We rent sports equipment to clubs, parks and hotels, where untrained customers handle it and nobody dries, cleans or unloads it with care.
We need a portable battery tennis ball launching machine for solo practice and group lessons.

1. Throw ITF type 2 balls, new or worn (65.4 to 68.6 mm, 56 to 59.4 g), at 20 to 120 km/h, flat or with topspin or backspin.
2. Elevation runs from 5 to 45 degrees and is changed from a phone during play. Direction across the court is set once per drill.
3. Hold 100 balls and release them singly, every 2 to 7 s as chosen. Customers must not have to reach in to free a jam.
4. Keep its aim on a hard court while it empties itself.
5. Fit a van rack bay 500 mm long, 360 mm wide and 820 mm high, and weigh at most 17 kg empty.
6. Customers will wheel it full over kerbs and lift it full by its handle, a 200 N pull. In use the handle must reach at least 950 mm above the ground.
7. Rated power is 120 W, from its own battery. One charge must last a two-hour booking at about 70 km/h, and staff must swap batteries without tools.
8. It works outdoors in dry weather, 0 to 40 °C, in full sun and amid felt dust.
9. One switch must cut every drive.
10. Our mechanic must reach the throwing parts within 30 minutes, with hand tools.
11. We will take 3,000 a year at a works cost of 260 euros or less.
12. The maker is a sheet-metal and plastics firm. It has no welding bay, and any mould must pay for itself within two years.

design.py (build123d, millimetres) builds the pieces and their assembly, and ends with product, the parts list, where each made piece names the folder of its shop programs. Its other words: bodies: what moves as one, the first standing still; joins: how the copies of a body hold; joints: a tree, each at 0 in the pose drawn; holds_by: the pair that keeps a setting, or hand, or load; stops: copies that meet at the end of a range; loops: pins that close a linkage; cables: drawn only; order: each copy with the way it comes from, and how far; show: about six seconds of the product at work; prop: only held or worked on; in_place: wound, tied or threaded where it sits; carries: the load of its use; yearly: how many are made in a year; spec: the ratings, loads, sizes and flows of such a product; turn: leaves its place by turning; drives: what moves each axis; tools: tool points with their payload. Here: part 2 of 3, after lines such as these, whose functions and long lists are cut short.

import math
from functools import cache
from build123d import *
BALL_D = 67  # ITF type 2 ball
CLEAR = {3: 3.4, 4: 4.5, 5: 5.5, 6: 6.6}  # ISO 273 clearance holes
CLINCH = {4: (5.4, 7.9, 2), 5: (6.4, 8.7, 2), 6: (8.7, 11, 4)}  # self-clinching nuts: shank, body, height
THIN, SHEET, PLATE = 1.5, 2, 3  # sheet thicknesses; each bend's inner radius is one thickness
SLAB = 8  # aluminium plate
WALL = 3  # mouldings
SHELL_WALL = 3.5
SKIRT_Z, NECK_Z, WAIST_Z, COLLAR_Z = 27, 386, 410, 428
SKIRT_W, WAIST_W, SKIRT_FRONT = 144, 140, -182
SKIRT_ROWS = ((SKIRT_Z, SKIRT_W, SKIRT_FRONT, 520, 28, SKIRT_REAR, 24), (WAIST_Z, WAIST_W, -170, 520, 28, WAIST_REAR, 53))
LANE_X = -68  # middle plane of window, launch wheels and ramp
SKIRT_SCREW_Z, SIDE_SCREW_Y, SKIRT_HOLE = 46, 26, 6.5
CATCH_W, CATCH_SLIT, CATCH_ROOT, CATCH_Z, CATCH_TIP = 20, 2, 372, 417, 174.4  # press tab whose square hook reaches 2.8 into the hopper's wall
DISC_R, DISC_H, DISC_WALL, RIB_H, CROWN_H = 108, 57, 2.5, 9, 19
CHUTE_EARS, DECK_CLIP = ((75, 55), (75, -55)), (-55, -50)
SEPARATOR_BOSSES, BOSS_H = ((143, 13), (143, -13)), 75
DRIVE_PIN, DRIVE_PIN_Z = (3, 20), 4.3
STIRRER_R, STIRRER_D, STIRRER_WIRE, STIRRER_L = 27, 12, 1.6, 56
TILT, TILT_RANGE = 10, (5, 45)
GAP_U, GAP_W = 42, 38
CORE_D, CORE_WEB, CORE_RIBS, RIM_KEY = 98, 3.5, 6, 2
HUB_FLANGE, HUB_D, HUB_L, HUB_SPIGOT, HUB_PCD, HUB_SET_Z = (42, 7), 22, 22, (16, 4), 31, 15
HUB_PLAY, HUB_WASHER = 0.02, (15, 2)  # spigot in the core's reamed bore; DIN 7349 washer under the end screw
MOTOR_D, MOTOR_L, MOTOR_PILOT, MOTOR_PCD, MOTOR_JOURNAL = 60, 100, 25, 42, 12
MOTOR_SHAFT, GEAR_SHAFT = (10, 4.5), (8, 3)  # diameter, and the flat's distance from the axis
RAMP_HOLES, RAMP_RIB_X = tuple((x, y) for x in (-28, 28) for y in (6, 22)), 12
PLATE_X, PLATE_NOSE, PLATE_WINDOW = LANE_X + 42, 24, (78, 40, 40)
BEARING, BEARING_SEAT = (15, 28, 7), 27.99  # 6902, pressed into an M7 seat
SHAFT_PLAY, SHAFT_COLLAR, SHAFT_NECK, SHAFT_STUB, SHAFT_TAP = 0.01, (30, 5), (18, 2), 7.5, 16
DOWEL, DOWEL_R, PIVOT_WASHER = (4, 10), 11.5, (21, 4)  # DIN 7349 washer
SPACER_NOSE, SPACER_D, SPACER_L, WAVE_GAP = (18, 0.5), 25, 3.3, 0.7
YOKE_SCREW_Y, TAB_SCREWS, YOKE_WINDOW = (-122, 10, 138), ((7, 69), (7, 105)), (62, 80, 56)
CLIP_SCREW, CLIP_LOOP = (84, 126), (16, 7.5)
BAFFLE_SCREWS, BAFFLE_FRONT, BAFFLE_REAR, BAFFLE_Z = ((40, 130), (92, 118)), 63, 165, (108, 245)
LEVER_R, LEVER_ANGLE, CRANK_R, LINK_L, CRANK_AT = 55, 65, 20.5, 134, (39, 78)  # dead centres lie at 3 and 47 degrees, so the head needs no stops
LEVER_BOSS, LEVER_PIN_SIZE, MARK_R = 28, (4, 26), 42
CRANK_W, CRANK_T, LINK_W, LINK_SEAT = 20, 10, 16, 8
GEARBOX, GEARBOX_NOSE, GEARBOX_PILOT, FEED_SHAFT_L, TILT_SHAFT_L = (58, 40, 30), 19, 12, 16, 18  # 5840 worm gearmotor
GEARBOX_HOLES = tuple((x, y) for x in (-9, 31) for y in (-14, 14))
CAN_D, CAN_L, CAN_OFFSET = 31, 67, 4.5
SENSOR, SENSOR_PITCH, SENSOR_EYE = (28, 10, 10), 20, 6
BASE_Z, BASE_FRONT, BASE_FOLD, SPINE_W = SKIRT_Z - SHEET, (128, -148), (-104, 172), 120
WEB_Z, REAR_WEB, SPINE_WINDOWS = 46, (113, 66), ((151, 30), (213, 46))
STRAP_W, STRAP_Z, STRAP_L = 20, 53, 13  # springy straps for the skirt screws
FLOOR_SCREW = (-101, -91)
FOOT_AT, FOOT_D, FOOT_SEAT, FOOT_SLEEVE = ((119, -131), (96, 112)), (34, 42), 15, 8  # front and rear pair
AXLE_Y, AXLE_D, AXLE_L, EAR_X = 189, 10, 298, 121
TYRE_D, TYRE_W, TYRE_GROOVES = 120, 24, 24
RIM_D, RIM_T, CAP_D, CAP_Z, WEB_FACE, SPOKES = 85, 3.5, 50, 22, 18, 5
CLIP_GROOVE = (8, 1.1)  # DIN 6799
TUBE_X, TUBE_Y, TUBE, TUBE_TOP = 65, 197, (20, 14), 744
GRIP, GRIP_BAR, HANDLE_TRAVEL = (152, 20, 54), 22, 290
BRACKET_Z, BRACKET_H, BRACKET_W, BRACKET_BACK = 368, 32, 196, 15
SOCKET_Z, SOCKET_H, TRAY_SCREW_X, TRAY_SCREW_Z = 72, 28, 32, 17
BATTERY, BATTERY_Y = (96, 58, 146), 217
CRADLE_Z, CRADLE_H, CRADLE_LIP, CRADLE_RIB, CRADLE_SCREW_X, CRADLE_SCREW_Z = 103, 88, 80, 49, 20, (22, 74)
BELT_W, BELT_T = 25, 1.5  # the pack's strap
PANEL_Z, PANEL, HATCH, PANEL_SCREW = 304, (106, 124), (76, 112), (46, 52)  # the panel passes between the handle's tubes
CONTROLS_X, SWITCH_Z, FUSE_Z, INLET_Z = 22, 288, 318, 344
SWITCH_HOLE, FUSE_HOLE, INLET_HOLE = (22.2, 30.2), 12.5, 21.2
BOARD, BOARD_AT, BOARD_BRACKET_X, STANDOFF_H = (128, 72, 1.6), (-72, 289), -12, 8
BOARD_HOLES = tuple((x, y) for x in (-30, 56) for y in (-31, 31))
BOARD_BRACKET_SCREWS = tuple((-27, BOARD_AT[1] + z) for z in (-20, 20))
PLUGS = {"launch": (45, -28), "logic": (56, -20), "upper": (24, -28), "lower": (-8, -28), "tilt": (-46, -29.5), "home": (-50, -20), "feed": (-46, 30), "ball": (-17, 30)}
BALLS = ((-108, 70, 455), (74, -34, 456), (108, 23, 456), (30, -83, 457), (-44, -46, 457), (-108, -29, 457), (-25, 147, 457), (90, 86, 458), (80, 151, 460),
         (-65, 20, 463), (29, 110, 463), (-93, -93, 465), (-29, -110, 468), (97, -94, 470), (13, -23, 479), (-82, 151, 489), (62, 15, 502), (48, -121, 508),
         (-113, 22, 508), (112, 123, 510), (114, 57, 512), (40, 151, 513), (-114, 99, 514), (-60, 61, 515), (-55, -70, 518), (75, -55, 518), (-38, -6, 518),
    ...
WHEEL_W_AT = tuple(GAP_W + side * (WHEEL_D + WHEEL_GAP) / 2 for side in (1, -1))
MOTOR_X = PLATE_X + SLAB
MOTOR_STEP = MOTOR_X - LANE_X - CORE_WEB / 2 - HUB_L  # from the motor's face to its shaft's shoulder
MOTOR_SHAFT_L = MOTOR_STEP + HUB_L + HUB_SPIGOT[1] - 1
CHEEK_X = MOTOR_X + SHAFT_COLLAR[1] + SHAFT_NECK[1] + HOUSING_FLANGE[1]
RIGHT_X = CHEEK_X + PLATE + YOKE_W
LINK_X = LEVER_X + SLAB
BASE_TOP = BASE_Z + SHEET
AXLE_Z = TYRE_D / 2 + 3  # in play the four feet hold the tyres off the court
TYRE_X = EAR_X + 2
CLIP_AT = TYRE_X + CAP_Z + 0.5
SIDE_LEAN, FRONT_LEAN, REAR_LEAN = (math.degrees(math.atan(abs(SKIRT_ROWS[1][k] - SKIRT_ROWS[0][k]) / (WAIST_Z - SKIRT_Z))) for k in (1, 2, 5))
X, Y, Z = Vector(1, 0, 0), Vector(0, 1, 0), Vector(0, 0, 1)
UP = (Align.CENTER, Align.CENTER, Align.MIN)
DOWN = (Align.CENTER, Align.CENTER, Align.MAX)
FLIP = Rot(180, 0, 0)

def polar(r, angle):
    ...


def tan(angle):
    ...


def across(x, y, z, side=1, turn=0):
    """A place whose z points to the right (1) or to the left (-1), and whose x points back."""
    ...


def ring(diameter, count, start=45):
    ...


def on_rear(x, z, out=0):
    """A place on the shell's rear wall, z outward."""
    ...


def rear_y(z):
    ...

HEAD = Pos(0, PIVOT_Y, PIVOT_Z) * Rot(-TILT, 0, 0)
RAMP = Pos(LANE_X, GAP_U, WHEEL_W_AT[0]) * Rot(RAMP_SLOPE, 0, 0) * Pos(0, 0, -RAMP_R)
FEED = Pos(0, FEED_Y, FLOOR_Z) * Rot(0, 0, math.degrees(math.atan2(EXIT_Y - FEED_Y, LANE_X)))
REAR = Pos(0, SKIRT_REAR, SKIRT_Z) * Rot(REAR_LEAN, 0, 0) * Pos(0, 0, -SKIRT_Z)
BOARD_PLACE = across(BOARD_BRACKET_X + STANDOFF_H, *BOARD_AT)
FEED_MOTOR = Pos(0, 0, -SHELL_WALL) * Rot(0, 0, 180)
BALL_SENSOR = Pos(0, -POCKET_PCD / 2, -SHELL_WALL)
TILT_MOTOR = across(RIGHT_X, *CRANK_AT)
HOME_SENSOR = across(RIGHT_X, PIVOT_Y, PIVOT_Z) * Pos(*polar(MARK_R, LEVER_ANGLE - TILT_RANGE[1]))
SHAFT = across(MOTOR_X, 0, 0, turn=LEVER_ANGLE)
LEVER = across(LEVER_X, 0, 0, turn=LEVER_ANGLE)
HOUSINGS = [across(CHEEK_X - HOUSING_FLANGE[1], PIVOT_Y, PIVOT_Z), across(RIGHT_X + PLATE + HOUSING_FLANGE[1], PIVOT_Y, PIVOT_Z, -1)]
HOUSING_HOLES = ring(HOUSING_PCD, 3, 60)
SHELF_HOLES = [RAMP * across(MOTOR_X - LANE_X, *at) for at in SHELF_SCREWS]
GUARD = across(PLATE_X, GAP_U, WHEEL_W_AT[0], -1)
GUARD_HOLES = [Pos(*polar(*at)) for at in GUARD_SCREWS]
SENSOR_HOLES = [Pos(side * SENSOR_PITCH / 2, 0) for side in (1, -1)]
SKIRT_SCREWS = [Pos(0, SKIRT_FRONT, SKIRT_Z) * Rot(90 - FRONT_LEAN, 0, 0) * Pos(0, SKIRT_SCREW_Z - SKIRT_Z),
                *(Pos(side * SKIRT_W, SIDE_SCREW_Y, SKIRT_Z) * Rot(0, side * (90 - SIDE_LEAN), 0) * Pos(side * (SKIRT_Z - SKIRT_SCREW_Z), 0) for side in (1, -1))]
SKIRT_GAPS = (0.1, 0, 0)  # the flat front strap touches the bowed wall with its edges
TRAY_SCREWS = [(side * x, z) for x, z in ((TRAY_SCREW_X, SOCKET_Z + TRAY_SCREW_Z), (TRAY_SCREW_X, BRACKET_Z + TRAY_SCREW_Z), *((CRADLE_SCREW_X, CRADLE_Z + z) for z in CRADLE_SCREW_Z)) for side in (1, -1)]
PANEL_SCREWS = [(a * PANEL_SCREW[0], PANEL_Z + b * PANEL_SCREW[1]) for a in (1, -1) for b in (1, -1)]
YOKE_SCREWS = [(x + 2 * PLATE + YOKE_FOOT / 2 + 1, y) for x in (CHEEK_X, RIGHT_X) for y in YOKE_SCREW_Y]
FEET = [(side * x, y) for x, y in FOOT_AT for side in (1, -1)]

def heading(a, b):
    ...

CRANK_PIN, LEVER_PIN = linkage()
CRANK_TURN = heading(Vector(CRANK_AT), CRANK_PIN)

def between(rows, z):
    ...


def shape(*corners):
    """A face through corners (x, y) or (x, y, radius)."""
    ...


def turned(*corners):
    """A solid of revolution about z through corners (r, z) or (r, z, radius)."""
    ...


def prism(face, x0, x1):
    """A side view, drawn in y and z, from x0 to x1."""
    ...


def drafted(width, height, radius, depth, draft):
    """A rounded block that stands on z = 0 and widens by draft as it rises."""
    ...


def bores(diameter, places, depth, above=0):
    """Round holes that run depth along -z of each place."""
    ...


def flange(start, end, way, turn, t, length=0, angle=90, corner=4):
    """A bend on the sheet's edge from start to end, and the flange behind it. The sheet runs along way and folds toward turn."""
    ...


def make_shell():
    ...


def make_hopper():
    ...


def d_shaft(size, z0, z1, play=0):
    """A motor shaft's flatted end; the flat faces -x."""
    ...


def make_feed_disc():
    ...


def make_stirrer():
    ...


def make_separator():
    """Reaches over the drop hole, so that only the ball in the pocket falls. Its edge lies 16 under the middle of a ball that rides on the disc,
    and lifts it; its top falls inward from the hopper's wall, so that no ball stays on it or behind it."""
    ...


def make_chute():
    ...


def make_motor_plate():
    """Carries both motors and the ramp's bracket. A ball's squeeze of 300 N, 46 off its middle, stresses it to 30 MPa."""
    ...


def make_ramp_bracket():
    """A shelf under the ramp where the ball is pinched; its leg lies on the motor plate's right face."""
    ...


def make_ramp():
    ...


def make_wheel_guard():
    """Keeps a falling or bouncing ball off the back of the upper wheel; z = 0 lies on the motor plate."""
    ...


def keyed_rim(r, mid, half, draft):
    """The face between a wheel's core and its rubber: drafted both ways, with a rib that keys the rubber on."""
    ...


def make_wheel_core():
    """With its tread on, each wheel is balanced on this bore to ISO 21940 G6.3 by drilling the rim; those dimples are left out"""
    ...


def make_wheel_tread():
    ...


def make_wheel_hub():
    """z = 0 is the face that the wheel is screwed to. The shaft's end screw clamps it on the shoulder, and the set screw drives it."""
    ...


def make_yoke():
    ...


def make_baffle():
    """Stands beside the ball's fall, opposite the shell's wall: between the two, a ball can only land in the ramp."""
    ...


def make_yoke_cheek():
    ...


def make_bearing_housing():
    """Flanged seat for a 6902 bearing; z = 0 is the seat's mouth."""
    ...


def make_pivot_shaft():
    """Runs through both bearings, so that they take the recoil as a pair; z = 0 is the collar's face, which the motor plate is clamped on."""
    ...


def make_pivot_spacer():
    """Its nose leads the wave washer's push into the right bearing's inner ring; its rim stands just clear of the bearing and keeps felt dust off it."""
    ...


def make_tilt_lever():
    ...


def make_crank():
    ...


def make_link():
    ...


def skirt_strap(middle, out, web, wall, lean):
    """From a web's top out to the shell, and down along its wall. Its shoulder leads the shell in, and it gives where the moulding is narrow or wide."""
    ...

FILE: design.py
def make_base():
    """A pan with webs all round: the side webs run on into the axle's ears, and the rear one rises as a spine behind the shell's wall.
    The shell stands on the floor's front corners and on the spine's top, and touches it elsewhere only at its screws."""
    root, inside, fold, neck = BASE_TOP + SHEET, SHELL_WALL + 2 * SHEET, EAR_X - 2 * SHEET, STRAP_W / 2
    (front_w, front), (start, end), (rear_w, rear_top) = BASE_FRONT, BASE_FOLD, REAR_WEB
    _, wall_x, wall_y, *_ = between(SKIRT_ROWS, STRAP_Z)
    rear, lug = rear_y(root) - inside, SKIRT_W - 1
    half = [(front_w, front), (lug, front + 10, 4), (lug, start - 14, 4), (fold, start - 5, 3), (fold, start), (fold, end), (rear_w, rear)]
    with BuildPart() as base:
        with BuildSketch(Plane.XY.offset(BASE_Z)):
            add(shape(*half, *((-x, *rest) for x, *rest in reversed(half))))
        extrude(amount=SHEET)
        for side in (1, -1):
            add(flange((side * fold, start, BASE_TOP), (side * fold, end, BASE_TOP), X * side, Z, SHEET))
            add(prism(shape((start, root), (end, root), (end, root + 8, 3), (AXLE_Y + 13, AXLE_Z - 12, 10), (AXLE_Y + 13, AXLE_Z + 13, 11), (end - 12, AXLE_Z + 13, 30), (SIDE_SCREW_Y + neck, WEB_Z, 2),
                            (SIDE_SCREW_Y + neck, STRAP_Z), (SIDE_SCREW_Y - neck, STRAP_Z), (SIDE_SCREW_Y - neck, WEB_Z, 2), (start, WEB_Z, 4)), side * (EAR_X - SHEET), side * EAR_X))
            add(skirt_strap((0, SIDE_SCREW_Y), X * side, EAR_X, wall_x - SHELL_WALL, SIDE_LEAN))
        add(flange((-front_w, front, BASE_TOP), (front_w, front, BASE_TOP), -Y, Z, SHEET))
        half = [(front_w, root), (front_w, WEB_Z, 4), (neck, WEB_Z + 4, 2), (neck, STRAP_Z)]
        with BuildSketch(Plane.XZ.offset(SHEET - front)):
            add(shape(*half, *((-x, *rest) for x, *rest in reversed(half))))
        extrude(amount=SHEET)
        add(skirt_strap((0, 0), -Y, 2 * SHEET - front, -wall_y - SHELL_WALL - SKIRT_GAPS[0], FRONT_LEAN))
        # rear web and spine, with a notch for the hopper's catch
        add(flange((-rear_w, rear, BASE_TOP), (rear_w, rear, BASE_TOP), Y, Z, SHEET, angle=90 + REAR_LEAN))
        web, top, notch = rear_top - root, WAIST_Z - SHELL_WALL - root, CATCH_W / 2 + 6
        half = [(rear_w, 0), (rear_w, web, 6), (SPINE_W / 2, web + 12, 12), (SPINE_W / 2, top, 6), (notch, top, 3), (notch, CATCH_ROOT - 2 - root, 3)]
        with BuildSketch(Plane(Pos(0, rear, root) * Rot(90 + REAR_LEAN, 0, 0)).offset(-SHEET)):
            add(shape(*half, *((-x, *rest) for x, *rest in reversed(half))))
        extrude(amount=-SHEET)
        add(bores(AXLE_D + 0.2, [across(EAR_X, AXLE_Y, AXLE_Z)], 2 * EAR_X), mode=Mode.SUBTRACT)
        add([on_rear(0, z, -inside) * drafted(HATCH[0], height, 4, inside, 0) for z, height in ((PANEL_Z, HATCH[1]), *SPINE_WINDOWS)], mode=Mode.SUBTRACT)
        for size, places in base_nuts().items():
            add(bores(CLINCH[size][0], places, SHEET + 1, 1), mode=Mode.SUBTRACT)
    return base.part


def base_nuts():
    """Where the clinch nuts sit in the base, by their thread."""
    behind = -SHELL_WALL - SHEET
    return {4: [on_rear(*at, behind) * FLIP for at in PANEL_SCREWS],
            5: [*(place * Pos(0, 0, behind - gap) * FLIP for place, gap in zip(SKIRT_SCREWS, SKIRT_GAPS)),
                *(on_rear(*at, behind) * FLIP for at in TRAY_SCREWS), *(Pos(*at, BASE_Z) * FLIP for at in (*YOKE_SCREWS, FLOOR_SCREW))],
            6: [Pos(*at, BASE_TOP) for at in FEET]}


def make_foot():
    (sole, top), hole = (d / 2 for d in FOOT_D), FOOT_SLEEVE / 2 - 0.15  # the rubber grips its sleeve
    with BuildPart() as foot:
        add(turned((7.5, 0), (sole, 0, 3), (top - 2, BASE_Z - 6), (top, BASE_Z - 5), (top, BASE_Z), (hole, BASE_Z), (hole, FOOT_SEAT), (7, FOOT_SEAT)))
    return foot.part


def make_axle():
    (groove_d, groove_w), r, end = CLIP_GROOVE, AXLE_D / 2, AXLE_L / 2
    with BuildPart() as axle:
        add(turned((0, 0), (r, 0), (r, CLIP_AT), (groove_d / 2, CLIP_AT), (groove_d / 2, CLIP_AT + groove_w), (r, CLIP_AT + groove_w), (r, end - 0.8), (r - 0.8, end), (0, end)))
        mirror(about=Plane.XY)
    return axle.part


def make_trolley_hub():
    """z = 0 is its inner face."""
    bore, rim, cap, mid = AXLE_D / 2 + 0.12, RIM_D / 2, CAP_D / 2, TYRE_W / 2
    under = WEB_FACE - WALL
    with BuildPart() as hub:
        add(turned((bore, mid), (bore + 0.12, 0), (bore + 2.6, 0), (bore + 2.9, CAP_Z - WALL), (cap - 3, CAP_Z - WALL), (cap - 2.8, under), (rim - 3, under), (rim - 2.7, 0), *keyed_rim(rim, mid, mid, 0.2),
                   (rim - RIM_T, TYRE_W, 1), (rim - RIM_T - 0.2, WEB_FACE), (cap + 0.2, WEB_FACE), (cap, CAP_Z, 1.5), (bore + 0.1, CAP_Z)))
        with BuildSketch(Plane.XY.offset(WEB_FACE)):
            with PolarLocations((cap + rim - RIM_T) / 2, SPOKES):
                Rectangle(rim - RIM_T - cap + 3, 3)
        extrude(amount=CAP_Z - WEB_FACE - 0.5, taper=1)
    return hub.part


def make_tyre():
    rim, r = RIM_D / 2, TYRE_D / 2
    with BuildPart() as tyre:
        add(turned(*keyed_rim(rim, TYRE_W / 2, TYRE_W / 2, 0.2), (r, TYRE_W, 7), (r, 0, 7)))
        for z in (0, TYRE_W):
            with Locations((0, 0, z)):
                with PolarLocations((rim + r + 4) / 2, TYRE_GROOVES):
                    Box(r - rim - 2, 2, 3, mode=Mode.SUBTRACT)
    return tyre.part


def tray(z, width, back, height, inset=0):
    """A solid block, the outside or (with inset) the hollow of an open box that stands at height z against the shell's rear wall and reaches to y = back; its draft is that wall's lean."""
    front = rear_y(z)
    grow = inset * (tan(REAR_LEAN) - 1)
    return Pos(0, (front + back) / 2, inset) * drafted(width + 2 * grow, back - front + 2 * grow, 6 + grow, height - inset, REAR_LEAN)


def tray_holes(z, screws):
    return bores(CLEAR[5], [Pos(0, 0, -z) * Pos(on_rear(*at).position) * Rot(90, 0, 0) for at in screws], WALL + 1, 15)


def notch(y0, y1, half, low, high):
    """A cut in a tray's wall, open at the top."""
    return Solid.extrude(Plane.XZ.offset(-y0) * shape((-half, low), (half, low), (half + 4, high), (-half - 4, high)), Y * (y1 - y0))


def driver_notch(height, screw_x=TRAY_SCREW_X):
    """A tray's back is cut down in the middle, so that a driver reaches the screws."""
    return notch(TUBE_Y, TUBE_Y + 70, screw_x + 8, 9, height)


def finger_notch():
    """Lets a finger press the hopper's catch."""
    return notch(rear_y(BRACKET_Z) - 4, TUBE_Y, CATCH_W / 2 + 4, 9, BRACKET_H)


def handle_tray(z, height, screws):
    back = TUBE_Y + BRACKET_BACK
    with BuildPart(mode=Mode.PRIVATE) as box:
        add(tray(z, BRACKET_W, back, height))
        add(tray(z, BRACKET_W, back, height, WALL), mode=Mode.SUBTRACT)
        add(driver_notch(height), mode=Mode.SUBTRACT)
        add(tray_holes(z, screws), mode=Mode.SUBTRACT)
    return box.part


def tube_seats(grow, z, depth, draft):
    return [Pos(x, TUBE_Y, z) * drafted(TUBE[0] + 2 * grow, TUBE[1] + 2 * grow, 3 + grow, depth, draft) for x in (TUBE_X, -TUBE_X)]


def make_handle_bracket():
    with BuildPart() as bracket:
        add(handle_tray(BRACKET_Z, BRACKET_H, TRAY_SCREWS[2:4]))
        add(tube_seats(2.7, WALL, 10, -1))
        add([*tube_seats(0.15, 0, WALL + 10, 1), finger_notch()], mode=Mode.SUBTRACT)
    return bracket.part


def make_handle_socket():
    with BuildPart() as socket:
        add(handle_tray(SOCKET_Z, SOCKET_H, TRAY_SCREWS[:2]))
        add(tube_seats(2.7, WALL, 10, -1))
        add(tube_seats(0.1, WALL, 10, 1), mode=Mode.SUBTRACT)
        add(bores(CLEAR[5], [Pos(x, TUBE_Y, WALL) for x in (TUBE_X, -TUBE_X)], WALL), mode=Mode.SUBTRACT)
    return socket.part


# Battery, rear panel and board

CRADLE = (CRADLE_Z, BATTERY[0] + 2 * WALL + 2, BATTERY_Y + BATTERY[1] / 2 + WALL + 2, CRADLE_H)


def cradle_sides():
    """The cradle in side view: its back reaches above the pack's centre of mass."""
    front = rear_y(CRADLE_Z)
    return (front - 60, -10), (front + 130, -10), (front + 130, CRADLE_LIP), (front + 50, CRADLE_LIP), (front + 12, CRADLE_H), (front - 60, CRADLE_H)


def make_battery_cradle():
    with BuildPart() as cradle:
        add(tray(*CRADLE))
        add(tray(*CRADLE, WALL), mode=Mode.SUBTRACT)
        add(prism(shape(*cradle_sides()), -BATTERY[0], BATTERY[0]), mode=Mode.INTERSECT)
        # two ribs keep the pack off the screw heads
        wall, pack = rear_y(CRADLE_Z) + 1, BATTERY_Y - BATTERY[1] / 2 - 0.2
        with BuildSketch(Plane.XY.offset(WALL)):
            with Locations(*((x, (wall + pack) / 2) for x in (-34, 34))):
                Rectangle(2.4, pack - wall)
        extrude(amount=CRADLE_RIB, taper=0.6)
        add([*tray_holes(CRADLE_Z, TRAY_SCREWS[4:]), driver_notch(CRADLE_H, CRADLE_SCREW_X)], mode=Mode.SUBTRACT)
        with Locations(*((0, BATTERY_Y + side * (BATTERY[1] + BELT_T - 0.3) / 2) for side in (1, -1))):
            Box(BELT_W + 2, BELT_T + 0.9, WALL, align=UP, mode=Mode.SUBTRACT)  # slots for the strap
        add(bores(6, [Pos(x, BATTERY_Y, WALL) for x in (-25, 25)], WALL), mode=Mode.SUBTRACT)  # drains
    return cradle.part


def make_rear_panel():
    with BuildPart() as panel:
        with BuildSketch(Plane.XZ):
            with Locations((0, PANEL_Z)):
                RectangleRounded(*PANEL, 5)
            with Locations(*PANEL_SCREWS, *BOARD_BRACKET_SCREWS):
                Circle(CLEAR[4] / 2, mode=Mode.SUBTRACT)
            with Locations((CONTROLS_X, SWITCH_Z)):
                Rectangle(*SWITCH_HOLE, mode=Mode.SUBTRACT)  # KCD4 rocker switch
            with Locations((CONTROLS_X, FUSE_Z)):
                Circle(FUSE_HOLE / 2, mode=Mode.SUBTRACT)
            with Locations((CONTROLS_X, INLET_Z)):
                Circle(INLET_HOLE / 2, mode=Mode.SUBTRACT)  # SP21 socket
        extrude(amount=-THIN)
    return panel.part


def make_board_bracket():
    """Ends short of the board's antenna."""
    low, high = (BOARD_AT[1] + side * (BOARD[1] / 2 + 1) for side in (-1, 1))
    end, root = BOARD_AT[0] + BOARD_HOLES[0][0] - 8, -2 * THIN
    with BuildPart() as bracket:
        add(prism(shape((root, low), (root, high), (end, high, 4), (end, low, 4)), BOARD_BRACKET_X, BOARD_BRACKET_X + THIN))
        add(flange((BOARD_BRACKET_X, root, low), (BOARD_BRACKET_X, root, high), Y, -X, THIN, 22))
        add(bores(4.2, [BOARD_PLACE * Pos(*at) for at in BOARD_HOLES], STANDOFF_H), mode=Mode.SUBTRACT)
        add(bores(CLINCH[4][0], [Pos(x, 0, z) * Rot(-90, 0, 0) for x, z in BOARD_BRACKET_SCREWS], THIN), mode=Mode.SUBTRACT)
    return bracket.part


def make_main_board():
    with BuildPart() as board:
        with BuildSketch():
            RectangleRounded(*BOARD[:2], 3)
            with Locations(*BOARD_HOLES):
                Circle(1.6, mode=Mode.SUBTRACT)
        extrude(amount=BOARD[2])
    return board.part


# Bought units; a motor's or sensor's mounting face is z = 0, with its body below

def make_launch_motor():
    r = MOTOR_D / 2
    with BuildPart() as motor:
        add(turned((0, 2.5), (MOTOR_PILOT / 2 - 0.5, 2.5), (MOTOR_PILOT / 2, 2), (MOTOR_PILOT / 2, 0), (r, 0, 1), (r, -12), (r - 0.5, -12), (r - 0.5, 14 - MOTOR_L), (r, 14 - MOTOR_L),
                   (r, -MOTOR_L, 2), (18, -MOTOR_L), (18, -MOTOR_L - 10, 2), (0, -MOTOR_L - 10)))
        add(bores(MOTOR_JOURNAL + 0.06, [Pos(0, 0, 2.5)], MOTOR_L - 2) + bores(5, ring(MOTOR_PCD, 4), 9), mode=Mode.SUBTRACT)
    return motor.part


def motor_shaft(size, inside, length, flat):
    with BuildPart(mode=Mode.PRIVATE) as shaft:
        add(bores(size[0], [Pos(0, 0, length - flat)], inside + length - flat))
        add(d_shaft(size, length - flat, length))
    return shaft.part


def make_launch_motor_shaft():
    with BuildPart() as shaft:
        add(bores(MOTOR_JOURNAL, [Pos(0, 0, MOTOR_STEP)], MOTOR_STEP + MOTOR_L - 5))
        add(Pos(0, 0, MOTOR_STEP) * motor_shaft(MOTOR_SHAFT, 0, MOTOR_SHAFT_L - MOTOR_STEP, HUB_L + 1))
        add(bores(5, [Pos(0, 0, MOTOR_SHAFT_L)], 13), mode=Mode.SUBTRACT)
    return shaft.part


def make_gearmotor():
    length, width, depth = GEARBOX
    with BuildPart() as motor:
        with BuildSketch():
            with Locations((length / 2 - GEARBOX_NOSE, 0)):
                RectangleRounded(length, width, 4)
        extrude(amount=-depth)
        Cylinder(GEARBOX_PILOT / 2, 2, align=UP)
        with Locations(across(length - GEARBOX_NOSE, -CAN_OFFSET, -CAN_D / 2 - 0.5)):
            add(turned((0, 0), (CAN_D / 2 - 0.1, 0), (CAN_D / 2 - 0.1, CAN_L - 10), (12, CAN_L - 10), (12, CAN_L, 1), (0, CAN_L)))
        add(bores(GEAR_SHAFT[0] + 0.06, [Pos(0, 0, 2)], depth - 2) + bores(4, [Pos(*at) for at in GEARBOX_HOLES], 8), mode=Mode.SUBTRACT)
    return motor.part


def make_tilt_shaft():
    with BuildPart() as shaft:
        add(motor_shaft(GEAR_SHAFT, GEARBOX[2] - 4.1, TILT_SHAFT_L, 12))
    return shaft.part


def make_feed_shaft():
    with BuildPart() as shaft:
        add(motor_shaft(GEAR_SHAFT, GEARBOX[2] - 4.1, FEED_SHAFT_L, 12))
        add(bores(4, [Pos(0, 0, FEED_SHAFT_L)], 6), mode=Mode.SUBTRACT)
        add(bores(DRIVE_PIN[0], [Pos(0, 0, SHELL_WALL + DRIVE_PIN_Z) * Rot(90, 0, 0)], 5, 5), mode=Mode.SUBTRACT)
    return shaft.part


def make_sensor():
    with BuildPart() as sensor:
        Box(*SENSOR, align=DOWN)
        fillet(sensor.edges().filter_by(Axis.Z), 2)
        Cylinder(SENSOR_EYE / 2 - 0.3, 2, align=UP)
        add(bores(3, SENSOR_HOLES, 6), mode=Mode.SUBTRACT)
    return sensor.part


def make_handle_tube():
    """Outer tube with its end plug and the guide collar at its top."""
    length = TUBE_TOP - SOCKET_Z - WALL
    with BuildPart() as tube:
        add(drafted(*TUBE, 3, length, 0))
        add(Pos(0, 0, 15) * drafted(TUBE[0] - 2, TUBE[1] - 2, 2, length - 35, 0), mode=Mode.SUBTRACT)
        add(Pos(0, 0, length - 20) * drafted(TUBE[0] - 3.8, TUBE[1] - 3.8, 1.6, 20, 0), mode=Mode.SUBTRACT)
        add(bores(5, [FLIP], 12), mode=Mode.SUBTRACT)
    return tube.part


def make_handle():
    """Grip on its two inner tubes, each with a shoe that stops under the collar; z = 0 is the grip's underside."""
    (width, depth, height), reach = GRIP, HANDLE_TRAVEL + 20
    half, inner = width / 2, width / 2 - GRIP_BAR
    with BuildPart() as handle:
        with BuildSketch(Plane.XZ):
            add(shape((half, 0), (half, height, 18), (-half, height, 18), (-half, 0), (-inner, 0), (-inner, height - GRIP_BAR, 9), (inner, height - GRIP_BAR, 9), (inner, 0)))
        extrude(amount=depth / 2, both=True)
        fillet([e for side in (0, -1) for e in handle.faces().sort_by(Axis.Y)[side].edges() if e.center().Z > 0], 4)
        with BuildSketch(Plane.XY.offset(height)):
            Ellipse(19, 7.5)
        extrude(amount=-8, mode=Mode.SUBTRACT)
        with Locations((TUBE_X, 0, -reach), (-TUBE_X, 0, -reach)):
            add(drafted(TUBE[0] - 4, TUBE[1] - 4, 1.5, reach, 0))
            add(Pos(0, 0, -40) * drafted(TUBE[0] - 2.2, TUBE[1] - 2.2, 1.9, 40, 0))
    return handle.part


def make_handle_button():
    with BuildPart() as button:
        with BuildSketch():
            Ellipse(18.5, 7)
        extrude(amount=9)
        fillet(button.edges().sort_by(Axis.Z)[-1], 1.5)
    return button.part


def make_battery():
    with BuildPart() as pack:
        Box(*BATTERY, align=UP)
        fillet(pack.edges(), 4)
        with Locations((28, 0, BATTERY[2])):
            Box(8, 30, 1, mode=Mode.SUBTRACT)  # charge gauge
        with Locations((-25, 12, BATTERY[2])):
            Cone(6, 4.5, 10, align=UP)  # lead's strain relief
    return pack.part


def make_battery_strap():
    """Runs round the pack and the cradle's floor, and closes on top."""
    half, top = BATTERY[1] / 2, BATTERY[2]
    with BuildPart() as strap:
        for grow, mode in ((BELT_T, Mode.ADD), (0, Mode.SUBTRACT)):
            corners = [(side * (half + grow), z, radius + grow) for side, z, radius in ((-1, -WALL - grow, 0.8), (1, -WALL - grow, 0.8), (1, top + grow, 4), (-1, top + grow, 4))]
            add(prism(shape(*corners), -BELT_W / 2, BELT_W / 2), mode=mode)
        with Locations((0, 0, top + BELT_T)):
            Box(BELT_W, BATTERY[1] - 10, BELT_T, align=UP)
    return strap.part


def make_switch():
    length, width = SWITCH_HOLE[1] - 0.2, SWITCH_HOLE[0] - 0.2
    with BuildPart() as switch:
        Box(length, width, 19, align=DOWN)
        Box(length + 3, width + 3, 2, align=UP)
        add(Solid.extrude(Plane.XZ.offset(-9) * shape((-13, 2), (13, 2), (13, 8), (-13, 3.5)), -Y * 18))
        for side in (1, -1):
            add(Solid.extrude(Plane.XZ.offset(-4) * shape((side * length / 2, -THIN), (side * (length / 2 + 0.6), -THIN), (side * length / 2, -8)), -Y * 8))
        with Locations((0, 0, -19)):
            with GridLocations(10, 11, 2, 2):
                Box(0.8, 6.3, 9, align=DOWN)
    return switch.part


def panel_unit(thread, collar, proud, deep):
    """A round panel part with its collar outside and two terminals at its far end."""
    with BuildPart(mode=Mode.PRIVATE) as unit:
        add(turned((0, proud), (thread / 2 - 0.5, proud), (thread / 2, proud - 0.5), (thread / 2, 2), (collar / 2, 2), (collar / 2, 0), (thread / 2, 0), (thread / 2, -10), (thread / 2 - 1, -10), (thread / 2 - 1, -deep), (0, -deep)))
        with Locations((-3, 0, -deep), (3, 0, -deep)):
            Box(0.8, 3, 5, align=DOWN)
    return unit.part


def make_fuse_holder():
    with BuildPart() as holder:
        add(panel_unit(12, 15, 8, 24))
    return holder.part


def make_inlet():
    with BuildPart() as inlet:
        add(panel_unit(21, 26, 8, 12))
        add(bores(17.1, [Pos(0, 0, 8)], 11), mode=Mode.SUBTRACT)
    return inlet.part


def make_battery_plug():
    """Its coupling ring screws onto the socket."""
    with BuildPart() as plug:
        add(turned((0, -2), (8.5, -2), (8.5, 8), (10.5, 8), (10.5, 2.5), (13.5, 2.5), (13.5, 15), (13, 16), (10.5, 17), (10.5, 34), (7, 42), (0, 42)))
    return plug.part


def make_cable_clip():
    """P-clip; its loop lies beside the screw, along y."""
    with BuildPart() as clip:
        with BuildSketch(Plane.XZ):
            Polygon((-6, 0), (CLIP_LOOP[0], 0), (CLIP_LOOP[0], 2), (-6, 2), align=None)
            with Locations(CLIP_LOOP):
                Circle(CLIP_LOOP[1])
                Circle(CLIP_LOOP[1] - 1.2, mode=Mode.SUBTRACT)
        extrude(amount=5, both=True)
        Hole(CLEAR[5] / 2)
    return clip.part


def make_tennis_ball():
    with BuildPart() as ball:
        Sphere(BALL_D / 2)
    return ball.part


# Standard parts

@cache
def screw(kind, size, length):
    head, height = {"pan": {3: (5.6, 2.4), 4: (8, 3.1), 4.2: (8, 3.5), 5: (9.5, 3.7)}, "button": {4: (7.6, 2.2), 5: (9.5, 2.75), 6: (10.5, 3.3), 8: (14, 4.4)},
                    "countersunk": {size: (2.24 * size, 0)}, "set": {size: (size, 0)}}[kind][size]
    r, head = size / 2, head / 2
    top = {"pan": [(head, 0), (head, height, 0.55 * height)], "button": [(head, 0), (head, 0.2 * height), (0.5 * head, height, height)],
           "countersunk": [(head, 0)], "set": []}[kind]
    with BuildPart(mode=Mode.PRIVATE) as part:
        add(turned((0, -length), (r - 0.12 * size, -length), (r, 0.12 * size - length), (r, r - head if kind == "countersunk" else 0), *top, (0, height)))
        with BuildSketch(Plane.XY.offset(height)):
            if kind == "pan":
                Rectangle(size, size / 5)
                Rectangle(size / 5, size)
            else:
                RegularPolygon(size * (0.25 if kind == "set" else 0.31), 6, major_radius=False)
        extrude(amount=-0.42 * size, mode=Mode.SUBTRACT)
    return part.part


@cache
def shoulder_screw(shoulder, length, size, thread, head, height):
    """ISO 7379; z = 0 is the head's underside."""
    with BuildPart(mode=Mode.PRIVATE) as part:
        r, end = shoulder / 2, -length - thread
        add(turned((0, end), (size / 2 - 0.5, end), (size / 2, end + 0.5), (size / 2, -length), (r, -length), (r, 0), (head / 2, 0), (head / 2, height, 0.5), (0, height)))
        with BuildSketch(Plane.XY.offset(height)):
            RegularPolygon(shoulder / 4, 6, major_radius=False)
        extrude(amount=-height / 2, mode=Mode.SUBTRACT)
    return part.part


@cache
def nut(size, flats, height, crown=0):
    with BuildPart(mode=Mode.PRIVATE) as part:
        with BuildSketch():
            RegularPolygon(flats / 2, 6, major_radius=False)
        extrude(amount=height)
        if crown:
            Cylinder(0.46 * flats, crown, align=UP)
        Hole(size / 2)
    return part.part


@cache
def sleeve(bore, *steps):
    """A washer, ring, bush or clinch nut: steps of (diameter, from z, to z)."""
    with BuildPart(mode=Mode.PRIVATE) as part:
        for diameter, z0, z1 in steps:
            add(bores(diameter, [Pos(0, 0, z1)], z1 - z0))
        Hole(bore / 2)
    return part.part


def clinch_nut(size):
    shank, body, height = CLINCH[size]
    return sleeve(size, (shank, -0.9, 0), (body, 0, height))


def make_axle_clip():
    with BuildPart() as clip:
        add(sleeve(CLIP_GROOVE[0], (16, 0, 1)))
        Box(10, 6.8, 1, align=(Align.MIN, Align.CENTER, Align.MIN), mode=Mode.SUBTRACT)
    return clip.part


# Places

MOTORS = [HEAD * across(MOTOR_X, GAP_U, w, -1) for w in WHEEL_W_AT]
WHEELS = [HEAD * across(LANE_X, GAP_U, w) for w in WHEEL_W_AT]
HUBS = [wheel * Pos(0, 0, CORE_WEB / 2) for wheel in WHEELS]
CRANK = across(LINK_X, *CRANK_AT, turn=CRANK_TURN)
LINK = across(LINK_X + 1.1, CRANK_PIN.X, CRANK_PIN.Y, turn=heading(CRANK_PIN, LEVER_PIN))
LINK_EYES = [LINK, LINK * Pos(LINK_L, 0)]
TROLLEY = [across(side * TYRE_X, AXLE_Y, AXLE_Z, side) for side in (1, -1)]
SWITCH, FUSE, INLET = (on_rear(CONTROLS_X, z, THIN) * Rot(0, 0, 90) for z in (SWITCH_Z, FUSE_Z, INLET_Z))
PACK = Pos(0, BATTERY_Y, CRADLE_Z + WALL)
CLIPS = [across(RIGHT_X + PLATE, *CLIP_SCREW), across(RIGHT_X, *CLIP_SCREW, -1), FEED * Pos(*DECK_CLIP, -SHELL_WALL) * FLIP * Rot(0, 0, 137)]
HUB_ENDS = [hub * Pos(0, 0, -HUB_SPIGOT[1]) * FLIP for hub in HUBS]
LINK_SCREW = (6, 5, 5, 9.5, 10, 4.5)

if __name__ == "__main__":
    gearmotor, sensor, ball = make_gearmotor(), make_sensor(), make_tennis_ball()
    lock_nut_4, lock_nut_5 = nut(4, 7, 3.2, 5), nut(5, 8, 4.7, 6.2)
    assembly = Compound(children=[
        Location() * make_base(),  # Base-1
        *[place * clinch_nut(4) for place in base_nuts()[4]],  # Clinch nut M4
        *[place * clinch_nut(5) for place in base_nuts()[5]],  # Clinch nut M5
        *[place * clinch_nut(6) for place in base_nuts()[6]],  # Clinch nut M6
        *[Pos(*at) * make_foot() for at in FEET],  # Foot
        *[Pos(*at, FOOT_SEAT) * sleeve(6.4, (FOOT_SLEEVE, 0, BASE_Z - FOOT_SEAT)) for at in FEET],  # Foot sleeve
        *[Pos(*at, FOOT_SEAT) * FLIP * sleeve(6.4, (12, 0, 1.6)) for at in FEET],  # Foot washer
        *[Pos(*at, FOOT_SEAT - 1.6) * FLIP * screw("button", 6, 18) for at in FEET],  # Foot screw
        Location() * make_yoke(),  # Yoke-1
        Location() * make_yoke_cheek(),  # Yoke cheek-1
        *[Pos(*at, BASE_TOP + PLATE) * screw("button", 5, 8) for at in YOKE_SCREWS],  # Yoke screw
        *[across(RIGHT_X + PLATE, *at) * screw("button", 5, 14) for at in TAB_SCREWS],  # Cheek screw
        *[across(RIGHT_X - PLATE, *at, -1) * lock_nut_5 for at in TAB_SCREWS],  # Cheek nut
        *[place * make_cable_clip() for place in CLIPS],  # Cable clip
        CLIPS[0] * Pos(0, 0, 2) * screw("button", 5, 16),  # Clip screw-1
        CLIPS[1] * Pos(0, 0, 2) * lock_nut_5,  # Clip nut-1

        Pos(*FLOOR_SCREW, BASE_TOP) * screw("pan", 5, 6),  # Floor screw-1
        Location() * make_baffle(),  # Baffle-1
        *[across(CHEEK_X - THIN, *at, -1) * screw("button", 4, 12) for at in BAFFLE_SCREWS],  # Baffle screw
        *[across(CHEEK_X + PLATE, *at) * lock_nut_4 for at in BAFFLE_SCREWS],  # Baffle nut
        *[place * make_bearing_housing() for place in HOUSINGS],  # Bearing housing
        *[place * at * FLIP * screw("button", 4, 8) for place in HOUSINGS for at in HOUSING_HOLES],  # Housing screw
        *[place * sleeve(19.7, (BEARING[1], 0, BEARING[2])) for place in HOUSINGS],  # Bearing outer ring
        *[place * sleeve(BEARING[0], (19.2, 0, BEARING[2])) for place in HOUSINGS],  # Bearing inner ring
        HEAD * SHAFT * make_pivot_shaft(),  # Pivot shaft-1
        HEAD * SHAFT * Pos(DOWEL_R, 0, SHAFT_COLLAR[1] - DOWEL[1]) * Cylinder(DOWEL[0] / 2, DOWEL[1], align=UP),  # Plate dowel-1
        HEAD * make_motor_plate(),  # Motor plate-1
        HEAD * across(PLATE_X, 0, 0, -1) * sleeve(8.4, (PIVOT_WASHER[0], 0, PIVOT_WASHER[1])),  # Pivot washer-1
        HEAD * across(PLATE_X - PIVOT_WASHER[1], 0, 0, -1) * screw("button", 8, 16),  # Pivot screw-1
        HEAD * LEVER * Pos(0, 0, -WAVE_GAP - SPACER_L) * make_pivot_spacer(),  # Pivot spacer-1
        HEAD * LEVER * Pos(0, 0, -WAVE_GAP) * sleeve(15, (28, 0, 0.5)),  # Wave washer-1
        HEAD * LEVER * make_tilt_lever(),  # Tilt lever-1
        HEAD * LEVER * Pos(0, LEVER_PIN_SIZE[1] / 2, SLAB / 2) * Rot(90, 0, 0) * Cylinder(LEVER_PIN_SIZE[0] / 2, LEVER_PIN_SIZE[1], align=UP),  # Lever pin-1
        HEAD * RAMP * make_ramp_bracket(),  # Ramp bracket-1
        *[HEAD * place * Pos(0, 0, PLATE) * screw("button", 5, 10) for place in SHELF_HOLES],  # Shelf screw
        HEAD * RAMP * make_ramp(),  # Ramp-1
        *[HEAD * RAMP * Pos(*at) * screw("pan", 4, 12) for at in RAMP_HOLES],  # Ramp screw
        *[HEAD * RAMP * Pos(*at, -WALL - PLATE) * FLIP * lock_nut_4 for at in RAMP_HOLES],  # Ramp nut
        HEAD * GUARD * make_wheel_guard(),  # Wheel guard-1
        *[HEAD * GUARD * at * Pos(0, 0, WALL) * screw("button", 4, 10) for at in GUARD_HOLES],  # Guard screw
        HEAD * LEVER * Pos(MARK_R, 0) * FLIP * Cylinder(3.5, 0.3, align=UP),  # Home mark-1
        *[place * make_launch_motor() for place in MOTORS],  # Launch motor
        *[place * make_launch_motor_shaft() for place in MOTORS],  # Launch motor shaft
        *[place * at * Pos(0, 0, SLAB) * screw("button", 5, 16) for place in MOTORS for at in ring(MOTOR_PCD, 4)],  # Motor screw
        *[place * make_wheel_hub() for place in HUBS],  # Wheel hub
        *[place * across(-MOTOR_SHAFT[1] - 6, 0, HUB_SET_Z, -1) * screw("set", 5, 6) for place in HUBS],  # Hub set screw
        *[place * sleeve(5.3, (HUB_WASHER[0], 0, HUB_WASHER[1])) for place in HUB_ENDS],  # Hub washer
        *[place * Pos(0, 0, HUB_WASHER[1]) * screw("button", 5, 12) for place in HUB_ENDS],  # Hub end screw
        *[place * make_wheel_core() for place in WHEELS],  # Launch wheel core
        *[place * make_wheel_tread() for place in WHEELS],  # Launch wheel tread
        *[place * at * Pos(0, 0, -CORE_WEB / 2) * FLIP * screw("button", 4, 10) for place in WHEELS for at in ring(HUB_PCD, 4)],  # Wheel screw
        TILT_MOTOR * gearmotor,  # Tilt gearmotor-1
        across(RIGHT_X, *CRANK_AT, turn=CRANK_TURN) * make_tilt_shaft(),  # Tilt gearmotor shaft-1
        *[TILT_MOTOR * Pos(*at, PLATE) * screw("button", 4, 10) for at in GEARBOX_HOLES],  # Tilt motor screw
        CRANK * make_crank(),  # Crank-1
        CRANK * across(-GEAR_SHAFT[1] - 6, 0, -CRANK_T / 2, -1) * screw("set", 4, 6),  # Crank set screw-1
        LINK * make_link(),  # Link-1
        *[place * sleeve(6.05, (12, -1, 0), (LINK_SEAT, 0, 3.8)) for place in LINK_EYES],  # Link bush
        *[place * Pos(0, 0, 3.9) * shoulder_screw(*LINK_SCREW) for place in LINK_EYES],  # Link screw
        HOME_SENSOR * sensor,  # Home sensor-1
        *[HOME_SENSOR * at * Pos(0, 0, PLATE) * screw("pan", 3, 8) for at in SENSOR_HOLES],  # Home sensor screw
        Location() * make_shell(),  # Shell-1
        *[place * screw("pan", 5, 8) for place in SKIRT_SCREWS],  # Skirt screw
        FEED * FEED_MOTOR * gearmotor,  # Feed gearmotor-1
        FEED * Pos(0, 0, -SHELL_WALL) * make_feed_shaft(),  # Feed gearmotor shaft-1
        *[FEED * FEED_MOTOR * Pos(*at, SHELL_WALL) * screw("countersunk", 4, 10) for at in GEARBOX_HOLES],  # Feed motor screw
        FEED * sleeve(8.4, (16, 0, 1.6)),  # Thrust washer-1
        FEED * Pos(0, DRIVE_PIN[1] / 2, DRIVE_PIN_Z) * Rot(90, 0, 0) * Cylinder(DRIVE_PIN[0] / 2, DRIVE_PIN[1], align=UP),  # Drive pin-1
        FEED * make_feed_disc(),  # Feed disc-1
        FEED * Pos(0, 0, FEED_SHAFT_L - SHELL_WALL + WALL) * screw("pan", 4, 8),  # Disc screw-1
        FEED * Pos(*polar(STIRRER_R, 45), DISC_H + CROWN_H) * make_stirrer(),  # Stirrer-1
        FEED * make_separator(),  # Separator-1
        *[FEED * Pos(*at, BOSS_H + SHEET) * screw("pan", 4.2, 13) for at in SEPARATOR_BOSSES],  # Separator screw
        FEED * Pos(0, 0, -SHELL_WALL) * make_chute(),  # Chute-1
        *[FEED * Pos(*at) * screw("countersunk", 4, 14) for at in CHUTE_EARS],  # Chute screw
        *[FEED * Pos(*at, -SHELL_WALL - WALL) * FLIP * lock_nut_4 for at in CHUTE_EARS],  # Chute nut
        FEED * Pos(*DECK_CLIP) * screw("countersunk", 4, 12),  # Deck clip screw-1
        CLIPS[2] * Pos(0, 0, 2) * lock_nut_4,  # Deck clip nut-1
        FEED * BALL_SENSOR * sensor,  # Ball sensor-1
        *[FEED * BALL_SENSOR * at * Pos(0, 0, SHELL_WALL) * screw("countersunk", 3, 8) for at in SENSOR_HOLES],  # Ball sensor screw
        Pos(0, 0, SOCKET_Z) * make_handle_socket(),  # Handle socket-1
        Pos(0, 0, BRACKET_Z) * make_handle_bracket(),  # Handle bracket-1
        Pos(0, 0, CRADLE_Z) * make_battery_cradle(),  # Battery cradle-1
        *[on_rear(*at, WALL) * screw("button", 5, 12) for at in TRAY_SCREWS],  # Rear screw
        *[Pos(x, TUBE_Y, SOCKET_Z + WALL) * make_handle_tube() for x in (TUBE_X, -TUBE_X)],  # Handle tube
        Pos(0, TUBE_Y, TUBE_TOP) * make_handle(),  # Handle-1
        Pos(0, TUBE_Y, TUBE_TOP + GRIP[2] - 8) * make_handle_button(),  # Handle button-1
        *[Pos(x, TUBE_Y, SOCKET_Z) * FLIP * screw("button", 5, 12) for x in (TUBE_X, -TUBE_X)],  # Tube screw
        across(0, AXLE_Y, AXLE_Z) * make_axle(),  # Axle-1
        *[place * FLIP * sleeve(10.5, (20, 0, 2)) for place in TROLLEY],  # Axle washer
        *[place * Rot(0, 0, 18) * make_trolley_hub() for place in TROLLEY],  # Trolley hub
        *[place * make_tyre() for place in TROLLEY],  # Tyre
        *[place * Pos(0, 0, CAP_Z + 0.55) * make_axle_clip() for place in TROLLEY],  # Axle clip
        REAR * make_rear_panel(),  # Rear panel-1
        *[on_rear(*at, THIN) * screw("pan", 4, 10) for at in PANEL_SCREWS],  # Panel screw
        REAR * make_board_bracket(),  # Board bracket-1
        *[on_rear(*at, -THIN) * FLIP * clinch_nut(4) for at in BOARD_BRACKET_SCREWS],  # Bracket nut
        *[on_rear(*at, THIN) * screw("pan", 4, 6) for at in BOARD_BRACKET_SCREWS],  # Bracket screw
        *[REAR * BOARD_PLACE * Pos(*at, -STANDOFF_H) * sleeve(3, (4.2, 0, STANDOFF_H)) for at in BOARD_HOLES],  # Standoff
        REAR * BOARD_PLACE * make_main_board(),  # Main board-1
        *[REAR * BOARD_PLACE * Pos(*at, BOARD[2]) * screw("pan", 3, 6) for at in BOARD_HOLES],  # Board screw
        SWITCH * make_switch(),  # Power switch-1
        FUSE * make_fuse_holder(),  # Fuse holder-1
        FUSE * Pos(0, 0, -THIN) * FLIP * nut(12, 15, 3),  # Fuse holder nut-1
        INLET * make_inlet(),  # Battery socket-1
        INLET * Pos(0, 0, -THIN) * FLIP * nut(21, 25, 3),  # Battery socket nut-1
        INLET * make_battery_plug(),  # Battery plug-1
        PACK * make_battery(),  # Battery-1
        PACK * make_battery_strap(),  # Battery strap-1
        Location() * make_hopper(),  # Hopper-1
        *[Pos(*centre) * ball for centre in BALLS],  # Tennis ball
    ])


def made(folder, material, finish, **more):
    return {"folder": folder, "material": material, "finish": finish, **more}


def tapped(size, places, depth, male=False):
    pitch = {3: 0.5, 4: 0.7, 5: 0.8, 6: 1, 12: 1, 21: 1}[size]
    return [{"male": male, "d": size, "pitch": pitch, "from": list(place.position), "to": list((place * Pos(0, 0, -depth)).position)} for place in places]


def copies(name, last, first=1):
    return [f"{name}-{k}" for k in range(first, last + 1)]


def at(place, x=0, y=0, z=0):
    return [round(v, 3) for v in (place * Pos(x, y, z)).position]


def way(place, x=0, y=0, z=1):
    return [round(v, 5) for v in (place * Pos(x, y, z)).position - place.position]


def put(names, source, travel):
    return {"put": [names] if isinstance(names, str) else names, "from": list(source), "travel": travel}


def board_plug(name):
    """The last stretch of a lead, square into its keyed plug on the board."""
    return [["frame", at(REAR * BOARD_PLACE, *PLUGS[name], height), list(-X)] for height in (30, 12)]


def gearmotor_lead(place):
    return ["frame", at(place, GEARBOX[0] - GEARBOX_NOSE + CAN_L, -CAN_OFFSET, -CAN_D / 2 - 0.5), way(place, 1, 0, 0)]


def motor_lead(k):
    """Leaves a launch motor's end cap and turns back."""
    return [["head", at(MOTORS[k], z=-MOTOR_L - 10), list(X)], ["head", at(MOTORS[k], 30, 0, -MOTOR_L - 40), way(HEAD, 0, 1, 0)]]


def through_clip(k, side, down=True):
    """A lead's way through a clip on the yoke, beside the other lead there."""
    ends = sorted((at(CLIPS[k], CLIP_LOOP[0] + side, end, CLIP_LOOP[1]) for end in (8, -8)), key=lambda point: point[2], reverse=down)
    return [["frame", end, list(-Z if down else Z)] for end in ends]


def wire(diameter, colour, *through):
    return {"d": diameter, "finish": f"{colour} plastic", "through": list(through)}


BLACK, STEEL, ZINC, ANODISED = "#303032 plastic", "black paint", "zinc steel", "black anodised aluminium"
MOTOR = "brushed DC motor 60ZY100, 24 V 60 W, wound for 9000 rpm, 6001 bearings, 12 mm shaft stepped to a 10 mm D and tapped M5, with Hall speed sensor and lead grommet"
TILT_GEARMOTOR = "worm gear motor 5840-31ZY, 24 V 8 W, 290:1, 27 rpm, self-locking, with Hall encoder"
FEED_GEARMOTOR = "worm gear motor 5840-31ZY, 24 V 8 W, 500:1, 16 rpm, cross-drilled shaft, with Hall encoder"
TROLLEY_HANDLE = "telescopic trolley handle with its own push-button detent lock, aluminium tubes, 80 kg"
GEARBOX_THREADS = tapped(4, [Pos(*hole) for hole in GEARBOX_HOLES], 8)
SENSOR_PIECE = {"bought": "reflective infrared sensor 5 V, NPN output", "finish": "black plastic", "grams": 5, "threads": tapped(3, SENSOR_HOLES, 6)}
BACK, RAMP_UP = way(on_rear(0, 0)), way(HEAD * RAMP)
INSIDE = [-v for v in BACK]

product = {
    "name": "Tennis ball machine",
    "yearly": 3000,
    "pieces": {
        "Shell": made("shell", "ABS", BLACK),
        "Hopper": made("hopper", "ABS", BLACK),
        "Feed disc": made("feed_disc", "PA6-GF30", "black plastic"),
        "Stirrer": made("stirrer", "stainless steel 304", "stainless steel"),
        "Separator": made("separator", "stainless steel 304", "stainless steel"),
        "Chute": made("chute", "ABS", "black plastic"),
        "Ramp": made("ramp", "ABS", "black plastic"),
        "Wheel guard": made("wheel_guard", "ABS", "black plastic"),
        "Baffle": made("baffle", "steel DC01", STEEL),
        "Motor plate": made("motor_plate", "aluminium 6061-T6", ANODISED),
        "Ramp bracket": made("ramp_bracket", "mild steel S235", STEEL),
        "Pivot shaft": made("pivot_shaft", "free-cutting steel 11SMnPb30", ZINC),
        "Tilt lever": made("tilt_lever", "aluminium 6061-T6", "black paint"),
        "Launch wheel core": made("wheel_core", "PA6-GF30", "black plastic"),
        "Launch wheel tread": made("wheel_tread", "rubber NR", "#2a2a2c rubber"),
        "Wheel hub": made("wheel_hub", "aluminium 6061-T6", "aluminium"),
        "Yoke": made("yoke", "mild steel S235", STEEL),
        "Yoke cheek": made("yoke_cheek", "mild steel S235", STEEL),
        "Bearing housing": made("bearing_housing", "aluminium 6061-T6", "aluminium"),
        "Pivot spacer": made("pivot_spacer", "free-cutting steel 11SMnPb30", ZINC),
        "Crank": made("crank", "aluminium 6061-T6", "aluminium"),
        "Link": made("link", "mild steel S235", ZINC),
        "Base": made("base", "mild steel S235", STEEL),
        "Foot": made("foot", "rubber EPDM", "#4a4a4c rubber"),
        "Axle": made("axle", "free-cutting steel 11SMnPb30", ZINC),
        "Trolley hub": made("trolley_hub", "PA6-GF30", "#a4a4a6 plastic"),
        "Tyre": made("tyre", "rubber EPDM", "black rubber"),
        "Handle bracket": made("handle_bracket", "ABS", "black plastic"),
        "Handle socket": made("handle_socket", "ABS", "black plastic"),
        "Battery cradle": made("battery_cradle", "ABS", "black plastic"),
        "Rear panel": made("rear_panel", "steel DC01", STEEL),
        "Board bracket": made("board_bracket", "steel DC01", ZINC),
        "Main board": made("main_board", "FR4", "green plastic"),
        "Launch motor": {"bought": MOTOR, "finish": "black paint", "grams": 1050, "threads": tapped(5, ring(MOTOR_PCD, 4), 9)},
        "Launch motor shaft": {"bought": MOTOR, "finish": "steel", "grams": 120, "threads": tapped(5, [Pos(0, 0, MOTOR_SHAFT_L)], 13)},
        "Tilt gearmotor": {"bought": TILT_GEARMOTOR, "finish": ZINC, "grams": 350, "threads": GEARBOX_THREADS},
        "Tilt gearmotor shaft": {"bought": TILT_GEARMOTOR, "finish": "steel", "grams": 14},
        "Feed gearmotor": {"bought": FEED_GEARMOTOR, "finish": ZINC, "grams": 350, "threads": GEARBOX_THREADS},
        "Feed gearmotor shaft": {"bought": FEED_GEARMOTOR, "finish": "steel", "grams": 14, "threads": tapped(4, [Pos(0, 0, FEED_SHAFT_L)], 6)},
        "Home sensor": SENSOR_PIECE,
        "Ball sensor": SENSOR_PIECE,
        "Battery": {"bought": "LiFePO4 battery pack 25.6 V 6 Ah with 15 A protection board, thermistor and charge gauge", "finish": "black plastic", "grams": 1400},
        "Battery strap": {"bought": "hook-and-loop strap 25 x 500", "material": "fabric", "finish": "black fabric", "grams": 10},
        "Battery plug": {"bought": "SP21 plug, 2 poles, 30 A", "finish": "black plastic", "grams": 22, "threads": tapped(21, [Pos(0, 0, 8)], 5.5)},
        "Battery socket": {"bought": "SP21 panel socket, 2 poles, 30 A", "finish": "black plastic", "grams": 10, "threads": tapped(21, [Pos()], 10, True) + tapped(21, [Pos(0, 0, 8)], 6, True)},
        "Battery socket nut": {"bought": "panel nut M21x1", "finish": "black plastic", "grams": 1, "threads": tapped(21, [Pos(0, 0, 3)], 3)},
        "Fuse holder": {"bought": "panel fuse holder 16 A with 5 x 20 fuse T12.5A", "finish": "black plastic", "grams": 6, "threads": tapped(12, [Pos()], 10, True)},
        "Fuse holder nut": {"bought": "panel nut M12x1", "finish": "black plastic", "grams": 1, "threads": tapped(12, [Pos(0, 0, 3)], 3)},
        "Power switch": {"bought": "snap-in rocker switch KCD4, 2 poles, 20 A at 30 V DC", "material": "PA6", "finish": "black plastic", "grams": 14},
        "Handle tube": {"bought": TROLLEY_HANDLE, "material": "aluminium 6063-T6", "finish": ANODISED, "grams": 121, "threads": tapped(5, [FLIP], 12)},
        "Handle": {"bought": TROLLEY_HANDLE, "finish": "black plastic", "grams": 254},
        "Handle button": {"bought": TROLLEY_HANDLE, "finish": BLACK, "grams": 4},
        "Tennis ball": {"bought": "tennis ball, ITF type 2", "material": "felt", "finish": "#a9c21c felt", "grams": 58, "prop": True},
        "Home mark": {"bought": "self-adhesive reflective dot 7 mm", "material": "PET", "finish": "white plastic", "grams": 0.1},
        "Foot sleeve": {"bought": "steel spacer 6.4 x 8 x 10", "material": "mild steel S235", "finish": ZINC, "grams": 1.5},
        "Cable clip": {"bought": "nylon P-clip 12.7 mm", "material": "PA6", "finish": "black plastic", "grams": 1},
        "Bearing outer ring": {"bought": "BEARING 6902"},
        "Bearing inner ring": {"bought": "BEARING 6902"},
        "Link bush": {"bought": "flanged polymer plain bush 6 x 8 x 4.8", "material": "acetal (POM)", "finish": "grey plastic", "grams": 0.3},
        "Pivot washer": {"bought": "heavy washer DIN 7349 M8", "material": "steel C45", "finish": ZINC, "grams": 9},
        "Hub washer": {"bought": "heavy washer DIN 7349 M5", "material": "steel C45", "finish": ZINC, "grams": 2.4},
        "Link screw": {"bought": "shoulder screw ISO 7379 6 x 5 M5", "finish": "blackened steel", "grams": 5, "threads": tapped(5, [Pos(0, 0, -LINK_SCREW[1])], LINK_SCREW[3], True)},
        # set screws, and the screws of wheels, hubs, motors, bearing housings, pivot, link, guard, shelf and disc, come with a locking patch
        **{name: {"bought": size} for size, names in {
            "CLINCH M4": ("Clinch nut M4", "Bracket nut"), "CLINCH M5": ("Clinch nut M5",), "CLINCH M6": ("Clinch nut M6",), "STANDOFF M3x8": ("Standoff",),
            "ISO7380 M4x10": ("Wheel screw", "Tilt motor screw", "Guard screw"), "ISO7380 M4x12": ("Baffle screw",), "ISO7380 M4x8": ("Housing screw",),
            "ISO7380 M5x8": ("Yoke screw",), "ISO7380 M5x10": ("Shelf screw",), "ISO7380 M5x12": ("Rear screw", "Tube screw", "Hub end screw"),
            "ISO7380 M5x14": ("Cheek screw",), "ISO7380 M5x16": ("Clip screw", "Motor screw"), "ISO7380 M6x18": ("Foot screw",), "ISO7380 M8x16": ("Pivot screw",),
            "ISO2338 3x20": ("Drive pin",), "ISO2338 4x10": ("Plate dowel",), "ISO2338 4x26": ("Lever pin",), "DIN137 M14": ("Wave washer",), "ISO7045 M5x6": ("Floor screw",),
            "ISO7045 M3x6": ("Board screw",), "ISO7045 M3x8": ("Home sensor screw",), "ISO7045 M4x6": ("Bracket screw",),
            "ISO7045 M4x8": ("Disc screw",), "ISO7045 M4x10": ("Panel screw",), "ISO7045 M4x12": ("Ramp screw",), "ISO7045 M5x8": ("Skirt screw",), "TAPPING 4.2x13": ("Separator screw",),
            "ISO10642 M3x8": ("Ball sensor screw",), "ISO10642 M4x10": ("Feed motor screw",), "ISO10642 M4x12": ("Deck clip screw",), "ISO10642 M4x14": ("Chute screw",),
            "ISO4026 M4x6": ("Crank set screw",), "ISO4026 M5x6": ("Hub set screw",),
            "ISO10511 M4": ("Chute nut", "Ramp nut", "Deck clip nut", "Baffle nut"), "ISO7040 M5": ("Clip nut", "Cheek nut"),
            "ISO7089 M6": ("Foot washer",), "NYLON M8": ("Thrust washer",), "NYLON M10": ("Axle washer",), "DIN6799 8": ("Axle clip",),
        }.items() for name in names},
    },
    "bodies": {
        "frame": ["Base-1"],
        "head": ["Motor plate-1", "Ramp bracket-1", *copies("Shelf screw", 2), "Ramp-1", *copies("Ramp screw", 4), *copies("Ramp nut", 4), "Wheel guard-1", *copies("Guard screw", 2),
                 *copies("Launch motor", 2), *copies("Motor screw", 8), "Pivot shaft-1", "Plate dowel-1", "Pivot screw-1", "Pivot washer-1", *copies("Bearing inner ring", 2),
                 "Pivot spacer-1", "Wave washer-1", "Tilt lever-1", "Lever pin-1", "Link screw-2", "Home mark-1"],
        **{body: [*(f"{name}-{k}" for name in ("Launch motor shaft", "Wheel hub", "Hub set screw", "Hub washer", "Hub end screw", "Launch wheel core", "Launch wheel tread")), *copies("Wheel screw", 4 * k, 4 * k - 3)]
           for k, body in ((1, "upper wheel"), (2, "lower wheel"))},
        "crank": ["Tilt gearmotor shaft-1", "Crank-1", "Crank set screw-1", "Link screw-1"],
        "link": ["Link-1", *copies("Link bush", 2)],
        "feed disc": ["Feed gearmotor shaft-1", "Drive pin-1", "Feed disc-1", "Disc screw-1", "Stirrer-1"],
        "handle": ["Handle-1", "Handle button-1"],  # the button's stroke and the lock that it frees are inside the bought unit
        "right wheel": ["Trolley hub-1", "Tyre-1"],
        "left wheel": ["Trolley hub-2", "Tyre-2"],
    },
    "joins": [
        *([name, "Base-1", "press"] for size, places in base_nuts().items() for name in copies(f"Clinch nut M{size}", len(places))),
        *([name, "Board bracket-1", "press"] for name in copies("Bracket nut", 2) + copies("Standoff", 4)),
        *([f"{a}-{k}", f"{b}-{k}", how] for k in (1, 2) for a, b, how in (("Bearing outer ring", "Bearing housing", "press"), ("Launch wheel tread", "Launch wheel core", "overmould"), ("Tyre", "Trolley hub", "overmould"))),
        *([name, "Link-1", "press"] for name in copies("Link bush", 2)),
        ["Stirrer-1", "Feed disc-1", "press"], ["Power switch-1", "Rear panel-1", "snap"],
        ["Drive pin-1", "Feed gearmotor shaft-1", "press"], ["Plate dowel-1", "Pivot shaft-1", "press"], ["Lever pin-1", "Pivot shaft-1", "press"], ["Lever pin-1", "Tilt lever-1", "press"],
        ["Home mark-1", "Tilt lever-1", "glue"], ["Hopper-1", "Shell-1", "snap"],
        ["Battery-1", "Battery cradle-1", "rests"], ["Battery strap-1", "Battery-1", "tie"], ["Battery strap-1", "Battery cradle-1", "tie"],
    ],
    "joints": [
        {"name": "feed", "type": "hinge", "on": "frame", "moves": "feed disc", "at": at(FEED), "axis": list(Z)},
        {"name": "tilt", "type": "hinge", "on": "frame", "moves": "head", "at": at(HEAD), "axis": list(-X), "range": [end - TILT for end in TILT_RANGE]},
        {"name": "upper wheel", "type": "hinge", "on": "head", "moves": "upper wheel", "at": at(WHEELS[0]), "axis": list(-X)},
        {"name": "lower wheel", "type": "hinge", "on": "head", "moves": "lower wheel", "at": at(WHEELS[1]), "axis": list(X)},
        {"name": "tilt crank", "type": "hinge", "on": "frame", "moves": "crank", "at": at(CRANK), "axis": list(X)},
        {"name": "tilt link", "type": "hinge", "on": "crank", "moves": "link", "at": at(LINK), "axis": list(X)},
        {"name": "handle", "type": "slide", "on": "frame", "moves": "handle", "at": [0, TUBE_Y, TUBE_TOP], "axis": list(Z), "range": [0, HANDLE_TRAVEL], "holds_by": ["Handle-1", "Handle tube-1"]},
        {"name": "right wheel", "type": "hinge", "on": "frame", "moves": "right wheel", "at": at(TROLLEY[0]), "axis": list(X)},
        {"name": "left wheel", "type": "hinge", "on": "frame", "moves": "left wheel", "at": at(TROLLEY[1]), "axis": list(X)},
    ],
    "loops": [{"between": ["link", "head"], "at": at(LINK_EYES[1]), "axis": list(X)}],
    "stops": [{"joint": "handle", "at": end, "between": ["Handle-1", "Handle tube-1"]} for end in (0, HANDLE_TRAVEL)],
